**Kick-off: passive processor heatsink for the 1U server**

Our two-processor 1U server needs a fanless heatsink for the front processor. The chassis fans do the blowing. A second processor sits straight behind the first and must not be left with only its hot exhaust. We expect to build 50,000 a year. It is a mid-priced product: cost counts, but cooling comes first.

**Cooling**
- 165 W continuous, case at most 85 °C with 35 °C inlet air.
- A sealed duct leads 9.4 l/s through the heatsink, lengthwise. The pressure drop may be 130 Pa.
- At least 40% of that air must reach the rear processor practically unheated.

**Room and mass**
- 82 mm across the airflow, 115 mm along it, everything included.
- The duct roof is 26 mm above the processor's lid.
- At most 300 g, since the board carries it in transport.

**Socket (LGA 3647 narrow), from its centre, x across and y along the airflow**
- M4 x 0.7 spring studs at (±34.5, 0). Each pulls with up to 650 N and has 2 mm of spring travel.
- Fixed M4 x 0.7 studs at (34.5, -49) and (-34.5, 49).
- Guide posts at (-34.5, -48.5) and (34.5, 48.5). They need bores of 6.4 and 5.2 mm.
- Package 76 x 56.5 mm, substrate 1.4 mm thick, lid top 4.7 mm above the substrate.
- Contact face flat within 0.05 mm before fitting.

**Handling**
- The installer fits the processor to the heatsink by hand, turns both over and lowers them as one unit. The processor must stay on, and the unit must not fit the wrong way round.
- Fastening is by T30 driver at 1.36 N m. No loose hardware may fall into the server.
- Any plastic part over 1 g must be UL 94 V-0.

Processes and suppliers are open.

# The design

**Sharing the air with the processor behind**

I start with the air. 165 W in 9.4 l/s warms it by 165 / (1.15 x 0.0094 x 1006) = 15 K on average, whatever I build. What I can choose is where the warm air goes. If fins fill the whole width, the rear processor gets all its air 15 K warmer. If I lower all the fins and let air pass over them, nothing separates the cold stream from the warm one. So I put a closed tunnel down the middle, 20 mm wide and as high as the fins, with fins on both sides.

Inside it measures 19 x 20 mm, or 380 mm². Half the flow, 4.7 l/s, goes through at about 12 m/s, which is a velocity head of 88 Pa. Losses at its ends and walls decide whether it fits the 130 Pa budget. The fins work with the other half, whose air rises about 30 K.

The height is nearly settled. From 26 mm under the roof I take 4.5 mm of base and 21 mm of fins. A 0.1 mm label on the fin tops, showing the tightening order, brings the total to 25.6 mm.

**Fins around four nuts and two posts**

Studs and posts occupy the corners and the middle of both sides. The strips next to the tunnel can run the full 108 mm, and each takes a stack of nine long fins. Outside them, four short stacks of eleven fins stand between the middle nuts and the corners. One short stack fits all four places, turned or shifted.

Fins are 0.3 mm thick at 1.45 mm pitch, leaving passages of 1.15 mm. Halving the passage would quadruple the friction at the same speed and drive more air into the tunnel. The long fins give 18 x 108 x 21 x 2 = 82,000 mm² and the short ones about 65,000 mm².

Skived fins would save a solder joint, but their tops are open and air would leave upward. I choose aluminium 1050 strip, cut, folded and zipped in a progressive die. The folded tops close the passages and the folded feet give a solder face. At 100,000 long and 200,000 short stacks a year, a die for each is justified.

**Getting heat out to the short fins**

By area, the short fins should take 44% of the heat: 73 W, or 36 W to each side. Through a plain base of 3.5 mm aluminium and 1 mm copper, over the 14 mm from the middle of a long stack to that of a short one, that costs 36 x 0.014 / ((167 x 0.0035 + 390 x 0.001) x 0.074) = 7 K. I estimate 45 K from inlet to case with good spreading, against 50 K allowed, so I can't spare 7 K. A solid copper base of 78 x 108 x 4.5 mm weighs 340 g, more than the whole allowance.

So I buy four 6 mm heat pipes, 80 mm long and flattened to 2.5 mm. Each has to move about 18 W. They lie across the base, and their ends turn 45° at 18 mm radius, three pipe diameters, to finish under the short fins.

Their direction also decides the strength. The spring studs pull with 1300 N in all at the two sides, and the lid pushes back in the middle. Beds running lengthwise would cross that path and leave 0.9 mm of metal under each pipe, with (0.9 / 3.5)³ = 1.7% of the full bending stiffness there. Beds running across leave full-thickness bars from side to side. The middle one is 9 mm wide and joins the two spring nuts directly.

The frame is 6061-T6, blanked from 4 mm plate and faced to 3.5 mm so that bed depth doesn't follow the plate's tolerance. Its corner holes leave only 0.8 mm to the edge, too little to punch, so they are machined in the same set-up. The beds are 2.6 mm deep, leaving 0.1 mm for solder. V grooves lead air and flux out of them.

A copper plate covers frame and pipes and meets the lid. Copper and aluminium bow as the solder cools, so I solder it on at 1.2 mm and fly-cut it to 1 mm afterwards.

**Nuts that stay on and let go**

Each nut must turn freely, stay captive and leave its stud before its captive stop bears. Retaining rings would add four pieces and four grooves. Instead I flare the nut's own end to 7 mm behind a 6 mm hole.

A corner nut has 5 mm of thread and floats 5.4 mm. A middle nut has 3.5 mm of thread and floats 2.1 mm, and the spring's 2 mm of travel does the rest. The nuts are cold-headed from C10C steel with the T30 socket formed in, then drilled and tapped.

In 3.5 mm of frame, a long corner nut with 0.3 mm of play would lean 4.9°. A turned brass bush lengthens its guide to 6.2 mm and brings that to 2.8°. A glass-filled nylon washer under each head keeps steel off the plated seats.

**Holding the processor**

A black PC-ABS V0 carrier snaps round the frame with four hooks. The package goes under a fixed latch at one end and pushes a sprung beam back at the other. Two fixed stops keep it from sliding out. Bores of 6.4 and 5.2 mm take the posts, so the unit can't go on reversed. With the carrier on the contact face, its rails lie 0.2 mm short of the substrate, so it takes no clamp load. It is moulded without slides: windows in the deck let the tool form every barb.

**Order of assembly**

The aluminium is nickel-plated so that it takes solder, and the brass is plated too. Tin-bismuth paste reflows at 160 to 180 °C. At 240 °C, as common lead-free solder needs, the water in the pipes would reach over 30 bar and could swell their flat walls.

1. Lay pipes and plate on the frame.
2. Set bushes, tunnel and fin stacks on the other face, in a fixture with pins in the nut holes.
3. Reflow, wash, fly-cut the contact face and plate it.
4. Put a washer on each nut, pass it through and flare it.
5. Stick on the label and snap on the carrier.

**Check against the brief**

- **165 W, case at 85 °C:** to be tested. I estimate 80 °C at 35 °C inlet. At 40 °C there would be no margin, and without the duct it won't carry 165 W.
- **130 Pa at 9.4 l/s:** to be tested; estimate 115 Pa.
- **40% unheated air:** to be tested; estimate half. The tunnel's wall adds a little heat.
- **Room:** met at nominal size. 79 x 111 mm over the carrier, which can shift by up to 0.4 mm, and 25.6 mm above the lid. Solder, grease and tolerances must share the 0.4 mm left under the roof.
- **Mass:** met, 260 g.
- **Studs, posts, T30:** met in size. The drive at 1.36 N m is to be tested. I placed them as seen on the upturned contact face. If the brief looks down on the board, the diagonals swap and frame and carrier must be mirrored; the buyer has to say which.
- **Flat within 0.05 mm:** to be tested after the fly-cut. Under full clamp load I expect a hollow of about 0.06 mm over the lid, which the grease must fill.
- **No loose hardware:** met; all four nuts are captive. If a spring travels less than 1.4 mm, a middle nut's flare bears while it is still on the thread.
- **Processor stays on, fitted by hand:** to be tested. Two tongues of the carrier reach 6.2 mm into the nest, so the lid must be stepped there or no longer than 64 mm. I need its outline before release.
- **Not reversible:** met, by the unequal post bores.
- **V-0:** specified for the carrier, the only plastic part over 1 g. The grade chosen must be rated V-0 down to the 0.9 mm that its deck has left beside the corner nuts' windows.
- **Cost:** not costed.

Two places need early samples. The 2.1 mm seats of the middle nuts may see about 160 MPa against a yield of 240. The carrier's hooks strain most in their root corners as they snap on. On a stiff root an end hook would reach 1.5 x 1.3 x 0.8 / 5² = 6%, and PC-ABS yields at about 4%. How much the root gives must be worked out first; if too little, the hooks need to be thinner or their barbs shallower.

design.py (build123d, millimetres) builds the pieces and their assembly, and ends with product, the parts list, where each made piece names the folder of its shop programs. Its other words: bodies: what moves as one, the first standing still; joins: how the copies of a body hold; joints: a tree, each at 0 in the pose drawn; holds_by: the pair that keeps a setting, or hand, or load; stops: copies that meet at the end of a range; order: each copy with the way it comes from, and how far; show: about six seconds of the product at work; set: formed after fitting; part_of: the larger machine; yearly: how many are made in a year; spec: the ratings, loads, sizes and flows of such a product; tools: tool points with their payload.

FILE: design.py
"""1U passive heatsink for the narrow LGA 3647 socket, with a central air channel and its processor carrier. It lies on its fins."""
from math import radians, sin, tan

from build123d import *


# Layers, from the floor up
BASE_W, BASE_L = 78, 108
LABEL_T, FIN_H, FRAME_T, PLATE_T = 0.1, 21, 3.5, 1
Z_FRAME = LABEL_T + FIN_H
Z_PLATE = Z_FRAME + FRAME_T
Z_FACE = Z_PLATE + PLATE_T
LABEL_W, LABEL_L, LABEL_R = 46, 50, 2  # film on the fin tops, for the order of tightening

# LGA 3647 narrow bolster plate: two spring studs at mid-length, two fixed studs on one diagonal, two guide posts on the other
STUD_X, STUD_Y, POST_Y = 34.5, 49, 48.5
MIDDLE_STUDS = [(-STUD_X, 0), (STUD_X, 0)]
CORNER_STUDS = [(STUD_X, -STUD_Y), (-STUD_X, STUD_Y)]
POSTS = [(-STUD_X, -POST_Y), (STUD_X, POST_Y)]
POST_BORES = [6.4, 5.2]  # unequal, so that the module can't go on reversed

# Base frame and contact plate; the contact face is fly-cut after soldering, flat within 0.05
POST_CORNER_R, NUT_CORNER_R, PLATE_INSET, PLATE_R, NOTCH_R = 1, 2, 0.1, 0.6, 3
RECESS_R, RECESS_FLOOR = 4.2, 2.1  # the floor bears a middle nut's spring load
NUT_HOLE, BUSH_HOLE = 6, 7.4  # the nuts float sideways to find their studs
SLOT_W, SLOT_L, SLOT_R, SLOT_Y, SLOT_LEAD = 7.4, 9.6, 2.7, 48.3, 0.3  # oblong holes for the posts and the carrier's hooks
POST_NOTCH_Y = 42.5

# Heat pipes of 6, flattened, from under the air channel out to the short fins. They lie across the base,
# so that the full-thickness bars between their beds run from one spring nut to the other and bear the clamp load
PIPE_W, PIPE_T, PIPE_L, PIPE_R, PIPE_ANGLE = 8.3, 2.5, 80, 18, 45
INNER_PIPE, OUTER_PIPE = (9, 24), (23, 20)  # y and length of the straight middle
BED_W, BED_DEPTH, BED_L = 9, 2.6, PIPE_L + 1.5  # room for a pipe that is 0.05 thicker, 1 longer and bent 1 degree off
VENT_DEPTH, VENT_EXIT = 0.7, (37.6, 45.2)  # V grooves lead air and flux from the beds' ends out past the plate's corners

# Air channel and zipper fins
CHANNEL_W, CHANNEL_T, CHANNEL_R, SEAM = 20, 0.5, 0.5, 0.5
FIN_T, FIN_PITCH, FIN_R, LONG_FINS, SHORT_FINS = 0.3, 1.45, 2.5, 9, 11
LONG_X = CHANNEL_W / 2 + FIN_T
SHORT_X = LONG_X + LONG_FINS * FIN_PITCH
SHORT_W = (SHORT_FINS - 1) * FIN_PITCH + FIN_T
SHORT_START, SHORT_FOOT_END, SHORT_TOP_END, STEP_LOW, STEP_HIGH = 6.5, 43.3, 40.5, 10.8, 13.8
LOCK_INNER, LOCK_OUTER, LOCK_W, LOCK_H, LOCK_TAB = 12.7, 34, 1.8, 0.5, 1  # rows of tabs in tops and feet that zip each fin to the next; without their hooked tips

# Captive nuts: M4 x 0.7 for the socket's studs, ISO 10664 T30 drive
HEAD_D, HEAD_H, HEAD_R, SHANK_D, NECK_R = 8.6, 5, 0.4, 5.7, 0.2
T30_A, T30_B, T30_FLUTE, T30_LOBE, SOCKET_DEPTH, DISH_D, DISH_H = 5.6, 4.05, 1, 0.45, 3, 6.8, 0.3
THREAD_D, THREAD_PITCH, TAP_DRILL, DRILL_PAST, DRILL_POINT = 4, 0.7, 3.3, 1.1, 118
PILOT_D, PILOT_L = 4.5, 1.2  # plain bore that centres the stud before the thread starts
FLARE_D, FLARE_T, FLARE_R, MOUTH_R = 7, 0.5, 0.2, 0.6  # the bore's wall is flared after fitting, and keeps the nut captive
CORNER_FLOAT, MIDDLE_FLOAT = 5.4, 2.1
CORNER_THREAD, MIDDLE_THREAD = 5, 3.5  # a nut runs off its stud within its float, a middle one within that and its leaf spring's lift of 2
WASHER_BORE, WASHER_T = 6, 1
BUSH_D, BUSH_H, SPIGOT_D, BUSH_CHAMFER = 8.2, 2.7, 7.3, 0.2  # keeps a long corner nut upright
CORNER_SHANK = WASHER_T + CORNER_FLOAT + BUSH_H + FRAME_T + FLARE_T
MIDDLE_SHANK = WASHER_T + MIDDLE_FLOAT + RECESS_FLOOR + FLARE_T
Z_CORNER_NUT = Z_FRAME - BUSH_H - CORNER_FLOAT - WASHER_T
Z_MIDDLE_NUT = Z_FRAME - MIDDLE_FLOAT - WASHER_T

# Processor carrier, for the 76 x 56.5 LGA 3647 package; z = 0 lies on the contact face
PACKAGE_L, LID_H, SUBSTRATE_T, PACKAGE_PLAY = 76, 4.7, 1.4, 0.2  # height of the package's lid and thickness of its substrate
DRAFT, DECK_T, DECK_R, EDGE, BLEND = 1, 1.8, 1, 0.3, 0.7
LEAN = tan(radians(DRAFT))
BARB, CLIP_BARB, BARB_LAND, TIP, HOOK_TIP = 1, 0.7, 0.3, 0.9, 0.5  # depth of the barbs
HOOK_X, HOOK_Y, HOOK_W, HOOK_T, HOOK_H, HOOK_SPLAY = 33, BASE_L / 2 + 0.2, 4, 1.3, 8.3, 0.4
HOOK_CATCH = FRAME_T + PLATE_T + 0.3
POST_HOOK_Y, POST_HOOK_W, POST_HOOK_T, POST_HOOK_H = 52.8, 3.4, 1.1, 9.3
KEY_LEG_W, KEY_LEG_H = 3, 4.3
CARRIER_X, CARRIER_Y, CORNER_CUT = 39.5, HOOK_Y + HOOK_T, 3
WING_Y, STEP_X, STEP_Y, BAY_X, BAY_Y = 36, 35.5, 30.5, 15, 48.5
NEST_X, NEST_Y = 25.5, PACKAGE_L / 2 + PACKAGE_PLAY
SEAT_H = LID_H - PACKAGE_PLAY - DECK_T  # lower than the lid, so that the carrier takes no clamp load
LATCH_CATCH = LID_H + SUBSTRATE_T + PACKAGE_PLAY - DECK_T
BEAM_W, SLIT_W, RELIEF_W, RELIEF_L = 2.6, 1.1, 15, 2.4
STOP_X, STOP_W, STOP_H, STOP_LEAD = 27, 2.6, LID_H + SUBSTRATE_T - DECK_T, 0.5  # fixed stops beside the beam keep the package under the near latch
NUT_WINDOW_D, SIGHT_D, SIGHT_AT, PIN_ONE_AT, PIN_ONE = 8.2, 4, (26.5, -48.7), (-28, 50), 5
SHELL_R, SHELL_ANGLE, SHELL_H, SHELL_LEAD, HOOK_BAY, SHUT_OFF = 4.5, 95, 7.5, 0.5, 3.1, 0.4
RAIL_X, RAIL_T, RAIL_L, RAIL_Y, RAIL_SPLAY = 27.1, 2.5, 55.4, -1, 1.7
TAB_W, TAB_T, TAB_H, TAB_LEAD, TAB_R = 4.8, 2, 6.3, 1.2, 0.8
END_TAB_X, SIDE_TAB_X, SIDE_TAB_BACK, NEAR_Y, FAR_Y = 27.4, 31, 1.8, -42.4, NEST_Y + BEAM_W + SLIT_W
RIB_H, FAR_RIB_X, FAR_RIB_W = 1.8, 21, 8.6
PAD_X, PAD_W, FAR_PAD_Y, TONGUE_Y = 9.7, 5.4, 36.7, -32
NEAR_PADS = [(x, (NEAR_Y - NEST_Y) / 2) for x in (-PAD_X, PAD_X)]
FAR_PADS = [(x, (FAR_PAD_Y + NEST_Y + BEAM_W) / 2) for x in (-PAD_X, PAD_X)]
CORE_W, CORE_L, CORE_H = 2.6, 1.6, 3  # pockets under the pads
LATCH_X, LATCH_W, LATCH_T, KEY_X, KEY_R = 1.4, 5.2, 1.7, 2.2, 1.1
CLIP_X, CLIP_W, CLIP_T, CLIP_WINDOW = 12.6, 3.2, 1.7, 1.4
PINS = [(-28.3, 31.5, 2.6), (-26.8, 35.3, 2), (28.3, -32.8, 2.6)]
BRIDGE_Y, BRIDGE_L, PRY_W, PRY_H, PRY_SPLAY = 29.5, 12, 8, 2.7, 0.8  # a screwdriver goes under it to prise the processor off
MARK_D, MARK_DEPTH = 3.2, 0.1  # ejector marks
MARKS = [(-35.8, -40), (-36, 39.5), (36, -39), (-28.5, -52.3), (33.5, 42), (-PAD_X, -34.5), (PAD_X, -34.5)]
PANEL_W, PANEL_L, PANELS = 5.5, 1.6, [(-12.5, -53.3), (14, -53.3)]

HALF_TURN = [Rot(0, 0, 0), Rot(0, 0, 180)]
ON_EDGE = (Align.CENTER, Align.MIN)
# Uprights of the carrier that have a barb: each one's +y is the side that it catches on
LATCHES = [Pos(LATCH_X, -NEST_Y, DECK_T), Pos(LATCH_X, NEST_Y, DECK_T) * Rot(0, 0, 180)]
CLIPS = [Pos(side * CLIP_X, FAR_Y + CLIP_W / 2, DECK_T) * Rot(0, 0, side * 90) for side in (-1, 1)]
HOOKS = [turn * Pos(HOOK_X, -HOOK_Y) * Rot(0, 180, 0) for turn in HALF_TURN]
POST_HOOKS = [turn * Pos(STUD_X, POST_HOOK_Y) * Rot(0, 180, 0) for turn in HALF_TURN]


def rounded(corners):
    """A face from corners (x, y, radius), looking up."""
    points, bends = [Vector(x, y) for x, y, _ in corners], []
    for before, at, after, (_, _, r) in zip(points[-1:] + points, points, points[1:] + points[:1], corners):
        u, v = (before - at).normalized(), (after - at).normalized()
        half = radians(u.get_angle(v)) / 2
        bends.append([at + u * r / tan(half), at + (u + v).normalized() * (r / sin(half) - r), at + v * r / tan(half)] if r else [at])
    with BuildSketch() as face:
        with BuildLine():
            for last, bend in zip(bends[-1:] + bends, bends):
                Line(last[-1], bend[0])
                if bend[1:]:
                    ThreePointArc(*bend)
        make_face()
    return face.sketch


def frame_outline():
    return [(x * BASE_W / 2, y * BASE_L / 2, POST_CORNER_R if x == y else NUT_CORNER_R) for x, y in ((-1, -1), (1, -1), (1, 1), (-1, 1))]


def pipe_leg(middle, length):
    """The length of a pipe's slanted legs, up to the middle of its round ends."""
    return (length - PIPE_W - middle) / 2 - PIPE_R * radians(PIPE_ANGLE)


def pipe_path(y, middle, length):
    with BuildLine() as path:
        straight = Line((-middle / 2, y), (middle / 2, y))
        for end, way in ((0, -1), (1, 1)):
            bend = JernArc(straight @ end, (way, 0), PIPE_R, way * PIPE_ANGLE)
            Line(bend @ 1, bend @ 1 + (bend % 1) * pipe_leg(middle, length))
    return path.wire()


def vent_path(side):
    """From the inner bed's end through the outer bed's end to the corner."""
    ends = [pipe_path(*pipe, BED_L).vertices().sort_by(Axis.X)[-1] for pipe in (INNER_PIPE, OUTER_PIPE)]
    return [Vector(side * x, y) for x, y, *_ in (*ends, VENT_EXIT)]


def plate_outline():
    """Cut back at the four corners and at the two middle nuts."""
    x, y, cut, nut_y = BASE_W / 2 - PLATE_INSET, BASE_L / 2 - PLATE_INSET, STUD_X - RECESS_R, STUD_Y - RECESS_R
    bay_r = RECESS_R - PLATE_INSET
    side = [(cut, -y, PLATE_R), (cut, -nut_y, NOTCH_R), (x, -nut_y, PLATE_R),
            (x, -RECESS_R, PLATE_R), (cut, -RECESS_R, bay_r), (cut, RECESS_R, bay_r), (x, RECESS_R, PLATE_R),
            (x, POST_NOTCH_Y, PLATE_R), (cut, POST_NOTCH_Y, NOTCH_R), (cut, y, PLATE_R)]
    return side + [(-u, -v, r) for u, v, r in side]


def vent(side):
    path = vent_path(side)
    with BuildPart() as groove:
        for start, end in zip(path, path[1:]):
            with BuildSketch(Plane(start, x_dir=(0, 0, 1), z_dir=end - start)):
                RegularPolygon(VENT_DEPTH, 4)
            extrude(amount=(end - start).length)
        with Locations(path[-1]):
            Cone(0, VENT_DEPTH, VENT_DEPTH, align=(Align.CENTER, Align.CENTER, Align.MAX))
    return groove.part


def make_base_frame():
    with BuildPart() as frame:
        with BuildSketch():
            add(rounded(frame_outline()))
            with Locations(*MIDDLE_STUDS):
                Circle(NUT_HOLE / 2, mode=Mode.SUBTRACT)
            with Locations(*CORNER_STUDS):
                Circle(BUSH_HOLE / 2, mode=Mode.SUBTRACT)
            with Locations((STUD_X, SLOT_Y), (-STUD_X, -SLOT_Y)):
                RectangleRounded(SLOT_W, SLOT_L, SLOT_R, mode=Mode.SUBTRACT)
        extrude(amount=FRAME_T)
        slots = frame.faces().sort_by(Axis.Z)[-1].inner_wires().sort_by(SortBy.LENGTH)[-2:]
        chamfer(slots.edges(), SLOT_LEAD)
        with BuildSketch(Plane.XY.offset(RECESS_FLOOR)):  # open recesses for the middle nuts' flared ends
            with PolarLocations(BASE_W / 2, 2):
                SlotCenterToCenter(BASE_W - 2 * STUD_X, 2 * RECESS_R)
        extrude(amount=FRAME_T, mode=Mode.SUBTRACT)
        with BuildSketch(Plane.XY.offset(FRAME_T)), Locations(*HALF_TURN):  # beds of the heat pipes
            for pipe in (INNER_PIPE, OUTER_PIPE):
                SlotArc(pipe_path(*pipe, BED_L), BED_W)
        extrude(amount=-BED_DEPTH, mode=Mode.SUBTRACT)
        with Locations(*[Pos(0, 0, FRAME_T) * turn for turn in HALF_TURN]):
            add([vent(-1), vent(1)], mode=Mode.SUBTRACT)
    return frame.part


def make_contact_plate():
    with BuildPart() as plate:
        extrude(rounded(plate_outline()), PLATE_T, dir=(0, 0, 1))
    return plate.part


def heat_pipe(sizes):
    with BuildPart() as pipe:
        with BuildSketch():
            SlotArc(pipe_path(*sizes, PIPE_L), PIPE_W)
        extrude(amount=PIPE_T)
        rims = pipe.edges().group_by(Axis.Z)
        fillet(rims[0] + rims[-1], 0.48 * PIPE_T)
    return pipe.part


def make_inner_heat_pipe():
    return heat_pipe(INNER_PIPE)


def make_outer_heat_pipe():
    return heat_pipe(OUTER_PIPE)


def fin(start, end, locks, outer_end):
    """Outline and folded edges of a fin: its closed top lies on y = 0, its foot on y = FIN_H. Both are notched for the lock tabs."""
    outline, flanges = [], []
    for edge, floor, first, last in ((0, LOCK_H, start + FIN_R, end - FIN_R), (FIN_H, FIN_H - LOCK_H, start, outer_end[-1][0])):
        outline.append([(u + side * LOCK_W / 2, v, 0) for u in locks for side, v in ((-1, edge), (-1, floor), (1, floor), (1, edge))])
        breaks = [first, *[u for u, v, _ in outline[-1] if v == edge], last]
        flanges += [((a, edge), (b, edge)) for a, b in zip(breaks[::2], breaks[1::2])]
        flanges += [((u - LOCK_TAB / 2, floor), (u + LOCK_TAB / 2, floor)) for u in locks]
    top, foot = outline
    return [(start, 0, FIN_R), *top, (end, 0, FIN_R), *outer_end, *foot[::-1], (start, FIN_H, 0)], flanges


LONG_FIN = fin(-BASE_L / 2, BASE_L / 2, (-LOCK_OUTER, LOCK_OUTER), [(BASE_L / 2, FIN_H, 0)])
SHORT_FIN = fin(SHORT_START, SHORT_TOP_END, (LOCK_INNER, LOCK_OUTER),
                [(SHORT_TOP_END, STEP_LOW, FIN_R), (SHORT_FOOT_END, STEP_HIGH, FIN_R), (SHORT_FOOT_END, FIN_H, 0)])


def fin_stack(outline, flanges, count, width):
    with BuildPart() as stack:
        plate = extrude(rounded(outline), FIN_T, dir=(0, 0, 1), mode=Mode.PRIVATE)
        with Locations(*[(0, 0, i * FIN_PITCH) for i in range(count)]):
            add(plate)
        with BuildSketch():  # folded tops, feet and lock tabs
            for (a, v), (b, _) in flanges:
                with Locations((a, v if v < FIN_H / 2 else v - FIN_T)):
                    Rectangle(b - a, FIN_T, align=Align.MIN)
        extrude(amount=width)
    return stack.part


def make_long_fin_stack():
    return fin_stack(*LONG_FIN, LONG_FINS, LONG_FINS * FIN_PITCH)


def make_short_fin_stack():
    return fin_stack(*SHORT_FIN, SHORT_FINS, SHORT_W)


def make_air_channel():
    with BuildPart() as channel:
        with BuildSketch(Plane.XZ):
            with Locations((0, FIN_H / 2)):
                RectangleRounded(CHANNEL_W, FIN_H, CHANNEL_R + CHANNEL_T)
                RectangleRounded(CHANNEL_W - 2 * CHANNEL_T, FIN_H - 2 * CHANNEL_T, CHANNEL_R, mode=Mode.SUBTRACT)
            with Locations((0, FIN_H)):  # butt seam, on the soldered side
                Rectangle(SEAM, 4 * CHANNEL_T, mode=Mode.SUBTRACT)
        extrude(amount=BASE_L / 2, both=True)
    return channel.part


def hexalobe():
    """ISO 10664 T30."""
    with BuildSketch() as socket:
        Circle(T30_A / 2)
        with PolarLocations(T30_B / 2 + T30_FLUTE, 6):
            Circle(T30_FLUTE, mode=Mode.SUBTRACT)
        fillet(socket.vertices(), T30_LOBE)
    return socket.sketch


def nut_profile(shank, flared):
    """Half section: the head bears on z = 0, the shank points up."""
    head, r, rim = HEAD_D / 2, SHANK_D / 2, FLARE_D / 2
    end = [(r, shank - FLARE_T, NECK_R / 2), (rim, shank - FLARE_T, FLARE_R), (rim, shank, FLARE_R)] if flared else [(r, shank, 0)]
    return [(0, DISH_H - HEAD_H, 0), (r, DISH_H - HEAD_H, 0), (DISH_D / 2, -HEAD_H, 0), (head, -HEAD_H, HEAD_R), (head, 0, NECK_R),
            (r, 0, NECK_R), *end, (0, shank, 0)]


def captive_nut(shank, thread, tail=0):
    """As flared, or with the straight tail that it has until it is fitted."""
    slope, pilot, crest, core = tan(radians(90 - DRILL_POINT / 2)), PILOT_D / 2, THREAD_D / 2, TAP_DRILL / 2
    mouth, shoulder = shank + tail, shank - PILOT_L
    root, floor = shoulder - thread, shoulder - thread - DRILL_PAST
    with BuildPart() as nut:
        with BuildSketch(Plane.XZ):  # pilot bore and blind M4 thread for the socket's stud
            add(rounded([*nut_profile(mouth, not tail)[:-1], (pilot, mouth, 0 if tail else MOUTH_R), (pilot, shoulder, 0),
                         (crest, shoulder - slope * (pilot - crest), 0), (crest, root, 0), (core, root, 0), (core, floor, 0), (0, floor - slope * core, 0)]))
        revolve(axis=Axis.Z)
        with BuildSketch(Plane.XY.offset(-HEAD_H)):
            add(hexalobe())
        extrude(amount=SOCKET_DEPTH, mode=Mode.SUBTRACT)
    return nut.part


def make_corner_nut():
    return captive_nut(CORNER_SHANK, CORNER_THREAD)


def make_middle_nut():
    return captive_nut(MIDDLE_SHANK, MIDDLE_THREAD)


def make_guide_bush():
    with BuildPart() as bush:
        with BuildSketch():
            Circle(BUSH_D / 2)
        extrude(amount=-BUSH_H)
        with BuildSketch():  # spigot, soldered into the frame
            Circle(SPIGOT_D / 2)
        extrude(amount=FRAME_T)
        chamfer(bush.edges().group_by(Axis.Z)[-1], BUSH_CHAMFER)
        Hole(NUT_HOLE / 2)
    return bush.part


def make_washer():
    with BuildPart() as washer:
        with BuildSketch():
            Circle(HEAD_D / 2)
            Circle(WASHER_BORE / 2, mode=Mode.SUBTRACT)
        extrude(amount=WASHER_T)
    return washer.part


def make_label():
    with BuildPart() as label:
        with BuildSketch():
            RectangleRounded(LABEL_W, LABEL_L, LABEL_R)
        extrude(amount=LABEL_T)
    return label.part


def upright(width, thick, height, lead=EDGE, corner=EDGE, splay=0, catch=0, barb=BARB, tip=TIP, root=0, flank=0):
    """A drafted tab, rib or hook on z = 0, blended in at its back (root) and ends (flank).
    Its working face looks to +y from y = 0, and ends in a lead-in, or in a barb at the height catch."""
    def foot(u, blend):
        return [(-u, 0, blend), (-u - blend, 0, 0), (-u - blend, -EDGE, 0)] if blend else [(-u, 0, 0), (-u, -EDGE, 0)]

    back, half = LEAN * height - thick, width / 2 - max(splay, LEAN * height)
    if catch:
        nose = [(LEAN * catch, catch), (barb, catch), (barb, catch + BARB_LAND), (back + tip, height)]
    else:
        nose = [(-LEAN * (height - lead), height - lead), (-LEAN * height - 0.7 * lead, height)]
    end = [(-half, height, corner), *foot(width / 2, flank)]
    with BuildPart() as tab:
        with BuildSketch(Plane.YZ.offset(-width)):
            add(rounded([*foot(thick, root), *[(y, z, 0) for y, z in [(0, -EDGE), (0, 0), *nose]], (back, height, EDGE)]))
        extrude(amount=2 * width)
        with BuildSketch(Plane.XZ.offset(-2 * thick)):
            add(rounded(end + [(-x, z, r) for x, z, r in end[::-1]]))
        extrude(amount=4 * thick, mode=Mode.INTERSECT)
    return tab.part


def pry_slot():
    """The room under the carrier's bridge."""
    with BuildPart() as slot:
        with BuildSketch(Plane.YZ.offset(NEST_X - SHUT_OFF)):
            with Locations((BRIDGE_Y + PRY_SPLAY / 2, 0)):
                Polygon((-PRY_W / 2, 0), (PRY_W / 2, 0), (PRY_W / 2 - PRY_SPLAY, PRY_H), (PRY_SPLAY - PRY_W / 2, PRY_H), align=None)
        extrude(amount=RAIL_X + RAIL_T - NEST_X + 2 * SHUT_OFF)
    return slot.part


def pad_cores():
    with BuildPart() as cores:
        with BuildSketch(), Locations(*NEAR_PADS, *FAR_PADS):
            Rectangle(CORE_W, CORE_L)
        extrude(amount=CORE_H, taper=DRAFT)
    return cores.part


def barb_windows():
    """The room in the deck through which the mould forms the barbs of the latches and clips."""
    with BuildPart() as windows:
        with BuildSketch(Plane.XY.offset(DECK_T)):
            for places, width, reach in ((LATCHES, LATCH_W, 2 * KEY_R), (CLIPS, CLIP_W, CLIP_WINDOW)):
                with Locations(*[Pos(0, 0, -DECK_T) * place for place in places]):
                    Rectangle(width + 2 * SHUT_OFF, reach, align=ON_EDGE)
        extrude(amount=-DECK_T, taper=-DRAFT)
    return windows.part

def carrier_deck():
    """The carrier's flat frame: two end bars joined by two narrow sides."""
    x, y, side, r = CARRIER_X, CARRIER_Y, RAIL_X + RAIL_T, DECK_R
    wing = [(x, WING_Y, r), (STEP_X, WING_Y, r), (STEP_X, STEP_Y, 2 * r), (side, STEP_Y, r)]
    outline = [(-x, -y, r), (x - CORNER_CUT, -y, r), (x, CORNER_CUT - y, r), *[(u, -v, k) for u, v, k in wing],
               (side, WING_Y, EDGE), (x, WING_Y, r), (x, y, r), (BAY_X, y, r), (BAY_X, BAY_Y, r), (-BAY_X, BAY_Y, r), (-BAY_X, y, r), (-x, y, 0),
               *[(-u, v, k) for u, v, k in wing], *[(-u, -v, k) for u, v, k in wing[::-1]]]
    with BuildSketch() as deck:
        add(rounded(outline))
        RectangleRounded(2 * NEST_X, 2 * NEST_Y, r, mode=Mode.SUBTRACT)
        for pad_x in (-PAD_X, PAD_X):  # tongues in front of the near pads and under the far pads
            with Locations((pad_x, -NEST_Y)):
                Rectangle(PAD_W, NEST_Y + TONGUE_Y, align=ON_EDGE)
            with Locations((pad_x, FAR_PAD_Y)):
                Rectangle(PAD_W, NEST_Y - FAR_PAD_Y, align=ON_EDGE)
        with Locations((0, NEST_Y + BEAM_W)):  # the slit frees the far latch's spring beam
            Rectangle(2 * NEST_X, SLIT_W, align=ON_EDGE, mode=Mode.SUBTRACT)
            Rectangle(RELIEF_W, RELIEF_L, align=ON_EDGE, mode=Mode.SUBTRACT)
        with Locations(*CORNER_STUDS):
            Circle(NUT_WINDOW_D / 2, mode=Mode.SUBTRACT)
        with Locations(SIGHT_AT):
            Circle(SIGHT_D / 2, mode=Mode.SUBTRACT)
        with Locations(PIN_ONE_AT):
            add(rounded([(0, 0, EDGE), (0, -PIN_ONE, EDGE), (PIN_ONE, 0, EDGE)]), mode=Mode.SUBTRACT)
    return deck.sketch


def make_carrier():
    top = Plane.XY.offset(DECK_T)

    def on_deck(x, y, turn=0):
        return Pos(x, y, DECK_T) * Rot(0, 0, turn)

    with BuildPart() as carrier:
        extrude(carrier_deck(), DECK_T, dir=(0, 0, 1))
        draft(carrier.faces().filter_by(Plane.XY, reverse=True), top, DRAFT)
        fillet(carrier.faces().sort_by(Axis.Z)[-1].outer_wire().edges(), EDGE)
        # Rails, far pads and bridge seat the processor's substrate; the near pads stand just off its end
        with Locations(on_deck(-RAIL_X, RAIL_Y, -90), on_deck(RAIL_X, RAIL_Y, 90)):
            add(upright(RAIL_L, RAIL_T, SEAT_H, splay=RAIL_SPLAY))
        with Locations(on_deck(-PAD_X, -NEST_Y), on_deck(PAD_X, -NEST_Y)):
            add(upright(PAD_W, -NEAR_Y - NEST_Y, SEAT_H))
        with Locations(on_deck(-PAD_X, FAR_PAD_Y, 180), on_deck(PAD_X, FAR_PAD_Y, 180)):
            add(upright(PAD_W, NEST_Y + BEAM_W - FAR_PAD_Y, SEAT_H))
        with Locations(on_deck(NEST_X, BRIDGE_Y, 90)):
            add(upright(BRIDGE_L, RAIL_X + RAIL_T - NEST_X, SEAT_H, splay=PRY_SPLAY))
        add([pry_slot(), pad_cores()], mode=Mode.SUBTRACT)
        # Ribs, and the tabs that find the socket's body at three corners
        with Locations(on_deck(0, NEAR_Y)):
            add(upright(2 * END_TAB_X, TAB_T, RIB_H, root=BLEND))
        with Locations(on_deck(-FAR_RIB_X, FAR_Y, 180), on_deck(FAR_RIB_X, FAR_Y, 180)):
            add(upright(FAR_RIB_W, TAB_T, RIB_H, root=BLEND))
        with Locations(on_deck(-END_TAB_X, NEAR_Y), on_deck(END_TAB_X, NEAR_Y), on_deck(-END_TAB_X, FAR_Y, 180),
                       on_deck(-SIDE_TAB_X, NEAR_Y + SIDE_TAB_BACK, -90), on_deck(SIDE_TAB_X, NEAR_Y + SIDE_TAB_BACK, 90),
                       on_deck(-SIDE_TAB_X, FAR_Y - SIDE_TAB_BACK, -90)):
            add(upright(TAB_W, TAB_T, TAB_H, TAB_LEAD, TAB_R, root=BLEND, flank=BLEND))
        for x, y, d in PINS:
            with BuildSketch(top), Locations((x, y)):
                Circle(d / 2)
        extrude(amount=SEAT_H, taper=DRAFT)
        # End stops and latches for the package, each latch with a key for its notch, and two side clips
        with Locations(on_deck(-STOP_X, NEST_Y, 180), on_deck(STOP_X, NEST_Y, 180)):
            add(upright(STOP_W, TAB_T, STOP_H, STOP_LEAD, root=BLEND))
        with Locations(*LATCHES):
            add(upright(LATCH_W, LATCH_T, TAB_H, corner=TAB_R, catch=LATCH_CATCH, flank=BLEND))
        with Locations(*CLIPS):
            add(upright(CLIP_W, CLIP_T, TAB_H, corner=TAB_R, catch=LATCH_CATCH, barb=CLIP_BARB))
        add(barb_windows(), mode=Mode.SUBTRACT)
        with BuildSketch(top.offset(LATCH_CATCH)), Locations((KEY_X, -NEST_Y), (KEY_X, NEST_Y)):
            Circle(KEY_R)
        extrude(amount=-DECK_T - LATCH_CATCH, taper=DRAFT)
        # Hooks round the frame's ends and through its post holes, and a leg that marks the pin-one corner
        with Locations(*HOOKS):
            add(upright(HOOK_W, HOOK_T, HOOK_H, splay=HOOK_SPLAY, catch=HOOK_CATCH, tip=HOOK_TIP, flank=DECK_R))
        with Locations(*POST_HOOKS):
            add(upright(POST_HOOK_W, POST_HOOK_T, POST_HOOK_H, corner=TAB_R, catch=HOOK_CATCH, tip=HOOK_TIP))
        with BuildSketch():  # windows through which the mould forms their barbs
            with Locations(*[turn * Pos(HOOK_X, -HOOK_Y) for turn in HALF_TURN]):
                RectangleRounded(HOOK_W + 6 * SHUT_OFF, HOOK_Y - STUD_Y, BLEND, align=ON_EDGE)
            with Locations(*[turn * Pos(STUD_X, POST_HOOK_Y) for turn in HALF_TURN]):
                root, depth = POST_HOOK_W / 2 + SHUT_OFF, CARRIER_Y + EDGE - POST_HOOK_Y
                Polygon((-root, 0), (root, 0), (HOOK_BAY, depth), (-HOOK_BAY, depth), align=None)
        extrude(amount=DECK_T, taper=-DRAFT, mode=Mode.SUBTRACT)
        with Locations(Pos(KEY_LEG_W / 2 - CARRIER_X, HOOK_Y) * Rot(180, 0, 0)):
            add(upright(KEY_LEG_W, HOOK_T, KEY_LEG_H, corner=TAB_R))
        # Shells that lead the socket's posts through the frame
        for turn, bore in zip(HALF_TURN, POST_BORES):
            with BuildSketch(), Locations(turn * Pos(*POSTS[0])):
                Circle(SHELL_R)
                Circle(bore / 2, mode=Mode.SUBTRACT)
                reach = SHELL_R * tan(radians(SHELL_ANGLE / 2))
                Polygon((0, 0), (reach, SHELL_R), (-reach, SHELL_R), align=None, mode=Mode.INTERSECT)
            extrude(amount=-SHELL_H, taper=DRAFT)
            rim = carrier.edges(Select.LAST).group_by(Axis.Z)[0].sort_by(SortBy.LENGTH)[-1]
            chamfer(rim, SHELL_LEAD)
        for post, bore in zip(POSTS, POST_BORES):
            with Locations((*post, DECK_T)):
                CounterSinkHole(bore / 2, bore / 2 + EDGE, DECK_T, counter_sink_angle=90)
        # Ejector marks and sunk panels
        with BuildSketch(top):
            with Locations(*MARKS):
                Circle(MARK_D / 2)
            with Locations(*PANELS):
                Rectangle(PANEL_W, PANEL_L)
        with BuildSketch(top.offset(SEAT_H)), Locations(*NEAR_PADS):
            Circle(MARK_D / 2 - EDGE)
        extrude(amount=-MARK_DEPTH, mode=Mode.SUBTRACT)
    return carrier.part


if __name__ == "__main__":
    inner_pipe, outer_pipe = make_inner_heat_pipe(), make_outer_heat_pipe()
    long_stack, short_stack = make_long_fin_stack(), make_short_fin_stack()
    corner_nut, middle_nut, bush = make_corner_nut(), make_middle_nut(), make_guide_bush()
    washer = make_washer()
    nut_seats = [Pos(*at, Z_CORNER_NUT) for at in CORNER_STUDS] + [Pos(*at, Z_MIDDLE_NUT) for at in MIDDLE_STUDS]
    in_bed = Pos(0, 0, Z_PLATE - (BED_DEPTH + PIPE_T) / 2)  # with solder above and below
    fin_side = Pos(0, 0, LABEL_T) * Location(Plane.YZ)
    assembly = Compound(children=[
        Pos(0, 0, Z_FRAME) * make_base_frame(),  # Base frame-1
        Pos(0, 0, Z_PLATE) * make_contact_plate(),  # Contact plate-1
        *[turn * in_bed * inner_pipe for turn in HALF_TURN],  # Inner heat pipe
        *[turn * in_bed * outer_pipe for turn in HALF_TURN],  # Outer heat pipe
        Pos(0, 0, LABEL_T) * make_air_channel(),  # Air channel-1
        *[turn * Pos(LONG_X, 0) * fin_side * long_stack for turn in HALF_TURN],  # Long fin stack
        *[turn * Pos(x, 0) * fin_side * short_stack for turn in HALF_TURN for x in (SHORT_X, -SHORT_X - SHORT_W)],  # Short fin stack
        *[Pos(*at, Z_FRAME) * bush for at in CORNER_STUDS],  # Guide bush
        *[seat * corner_nut for seat in nut_seats[:2]],  # Corner nut
        *[seat * middle_nut for seat in nut_seats[2:]],  # Middle nut
        *[seat * washer for seat in nut_seats],  # Washer
        Pos(0, 0, Z_FACE) * make_carrier(),  # Carrier-1
        Location() * make_label(),  # Label-1
    ])

NUTS = ["Corner nut-1", "Corner nut-2", "Middle nut-1", "Middle nut-2"]  # in the order of tightening
NUT_SEATS = ["Guide bush-1", "Guide bush-2", "Base frame-1", "Base frame-1"]
FLOATS = [CORNER_FLOAT, CORNER_FLOAT, MIDDLE_FLOAT, MIDDLE_FLOAT]
PIPES = ["Inner heat pipe-1", "Inner heat pipe-2", "Outer heat pipe-1", "Outer heat pipe-2"]
HEAT_PIPE = f"heat pipe 6 x {PIPE_L}, sintered wick, flattened to {PIPE_T} +-0.05"
LONG_STACKS = ["Long fin stack-1", "Long fin stack-2"]
SHORT_STACKS = [f"Short fin stack-{n}" for n in range(1, 5)]
SPRING_LOAD = 650  # newtons with which each of the socket's leaf springs pulls its middle nut against the frame
UP, DOWN = [0, 0, 1], [0, 0, -1]

product = {
    "name": "1U passive CPU heatsink with air channel, LGA 3647 narrow",
    "yearly": 50000,
    "part_of": "1U server",
    "pieces": {
        "Base frame": {"folder": "base_frame", "material": "aluminium 6061-T6", "finish": "nickel"},
        "Contact plate": {"folder": "contact_plate", "material": "copper", "finish": "nickel"},
        "Inner heat pipe": {"bought": f"{HEAT_PIPE}, bends {INNER_PIPE[1]} apart", "material": "copper", "finish": "copper", "grams": 8},
        "Outer heat pipe": {"bought": f"{HEAT_PIPE}, bends {OUTER_PIPE[1]} apart", "material": "copper", "finish": "copper", "grams": 8},
        "Air channel": {"folder": "air_channel", "material": "aluminium 1050-H14", "finish": "nickel"},
        "Long fin stack": {"folder": "long_fin_stack", "material": "aluminium 1050-H14", "finish": "nickel"},
        "Short fin stack": {"folder": "short_fin_stack", "material": "aluminium 1050-H14", "finish": "nickel"},
        "Guide bush": {"folder": "guide_bush", "material": "brass C360", "finish": "nickel"},
        "Corner nut": {"folder": "corner_nut", "material": "cold-heading steel C10C", "finish": "nickel", "set": True},
        "Middle nut": {"folder": "middle_nut", "material": "cold-heading steel C10C", "finish": "nickel", "set": True},
        "Washer": {"folder": "washer", "material": "PA6-GF30", "finish": "white plastic"},
        "Carrier": {"folder": "carrier", "material": "PC-ABS V0", "finish": "black plastic"},
        "Label": {"folder": "label", "material": "PET", "finish": "black plastic"},
    },
    "bodies": {"heatsink": ["Base frame-1"],
               **{f"nut {n}": [nut, f"Washer-{n}"] for n, nut in enumerate(NUTS, 1)}},
    # All solder joints are tin-bismuth paste on copper and nickel, reflowed together in a fixture whose pins stand in the nut holes
    "joins": [*[[copy, "Base frame-1", "solder"] for copy in ["Contact plate-1", "Air channel-1", "Guide bush-1", "Guide bush-2", *LONG_STACKS, *SHORT_STACKS]],
              *[[pipe, copy, "solder"] for pipe in PIPES for copy in ("Base frame-1", "Contact plate-1")],
              ["Carrier-1", "Base frame-1", "snap"],
              *[["Label-1", copy, "glue"] for copy in ["Air channel-1", *LONG_STACKS]]],
    # In the server each nut is a screw joint on a stud of the socket, held by its torque against the stud's shoulder
    "joints": [{"name": f"nut {n}", "type": "turn-slide", "on": "heatsink", "moves": f"nut {n}", "at": [*at, Z_FRAME], "axis": UP,
                "range": [0, travel], "holds_by": "hand"}  # off its stud a nut floats, and falls back onto its flare
               for n, (at, travel) in enumerate(zip(CORNER_STUDS + MIDDLE_STUDS, FLOATS), 1)],
    "stops": [{"joint": f"nut {n}.slide", "at": at, "between": [stop, seat]}
              for n, (nut, seat, travel) in enumerate(zip(NUTS, NUT_SEATS, FLOATS), 1) for stop, at in ((nut, 0), (f"Washer-{n}", travel))],
    "order": [{"put": ["Base frame-1"]},
              *[{"put": [copy], "from": UP, "travel": 10} for copy in [*PIPES, "Contact plate-1"]],
              *[{"put": [copy], "from": DOWN, "travel": 30} for copy in ["Guide bush-1", "Guide bush-2", "Air channel-1", *LONG_STACKS, *SHORT_STACKS]],
              *[step for n, nut in enumerate(NUTS, 1) for step in (
                  {"group": f"nut and washer {n}", "steps": [{"put": [nut]}, {"put": [f"Washer-{n}"], "from": UP, "travel": 20}]},
                  {"put": [f"@nut and washer {n}"], "from": DOWN, "travel": 30})],
              {"put": ["Label-1"], "from": DOWN, "travel": 5},
              {"put": ["Carrier-1"], "from": UP, "travel": 15}],
    # The nuts are run down on their studs in the order 1-2-3-4, then undone 4-3-2-1
    "show": [*[{"move": {f"nut {n}.slide": travel, f"nut {n}.turn": round(360 * travel / THREAD_PITCH)}, "seconds": 1} for n, travel in enumerate(FLOATS, 1)],
             *[{"move": {f"nut {n}.slide": 0, f"nut {n}.turn": 0}, "seconds": 0.6} for n in (4, 3, 2, 1)]],
    "spec": {"mates": [[nut, "M4"] for nut in NUTS],
             "swap": {"pull": DOWN, "grip": "Short fin stack-1", "tools": True, "undo": NUTS[::-1]},
             # 3 m/s in the host's 78 x 40 air lane are 9.4 l/s, all of which its shroud must lead through the sink; the rise is that of fin and channel air mixed
             "air": {"in": [0, -1, 0], "watts": 165, "rise": 15, "m_s": 3},
             "loads": [{"on": "Contact plate-1", "newtons": 2 * SPRING_LOAD, "way": DOWN},
                       *[{"on": "Base frame-1", "newtons": SPRING_LOAD, "way": UP, "at": [*at, Z_FRAME]} for at in MIDDLE_STUDS]],
             "size": [2 * CARRIER_X, 2 * CARRIER_Y, Z_FACE + DECK_T + TAB_H], "grams": 260},
}
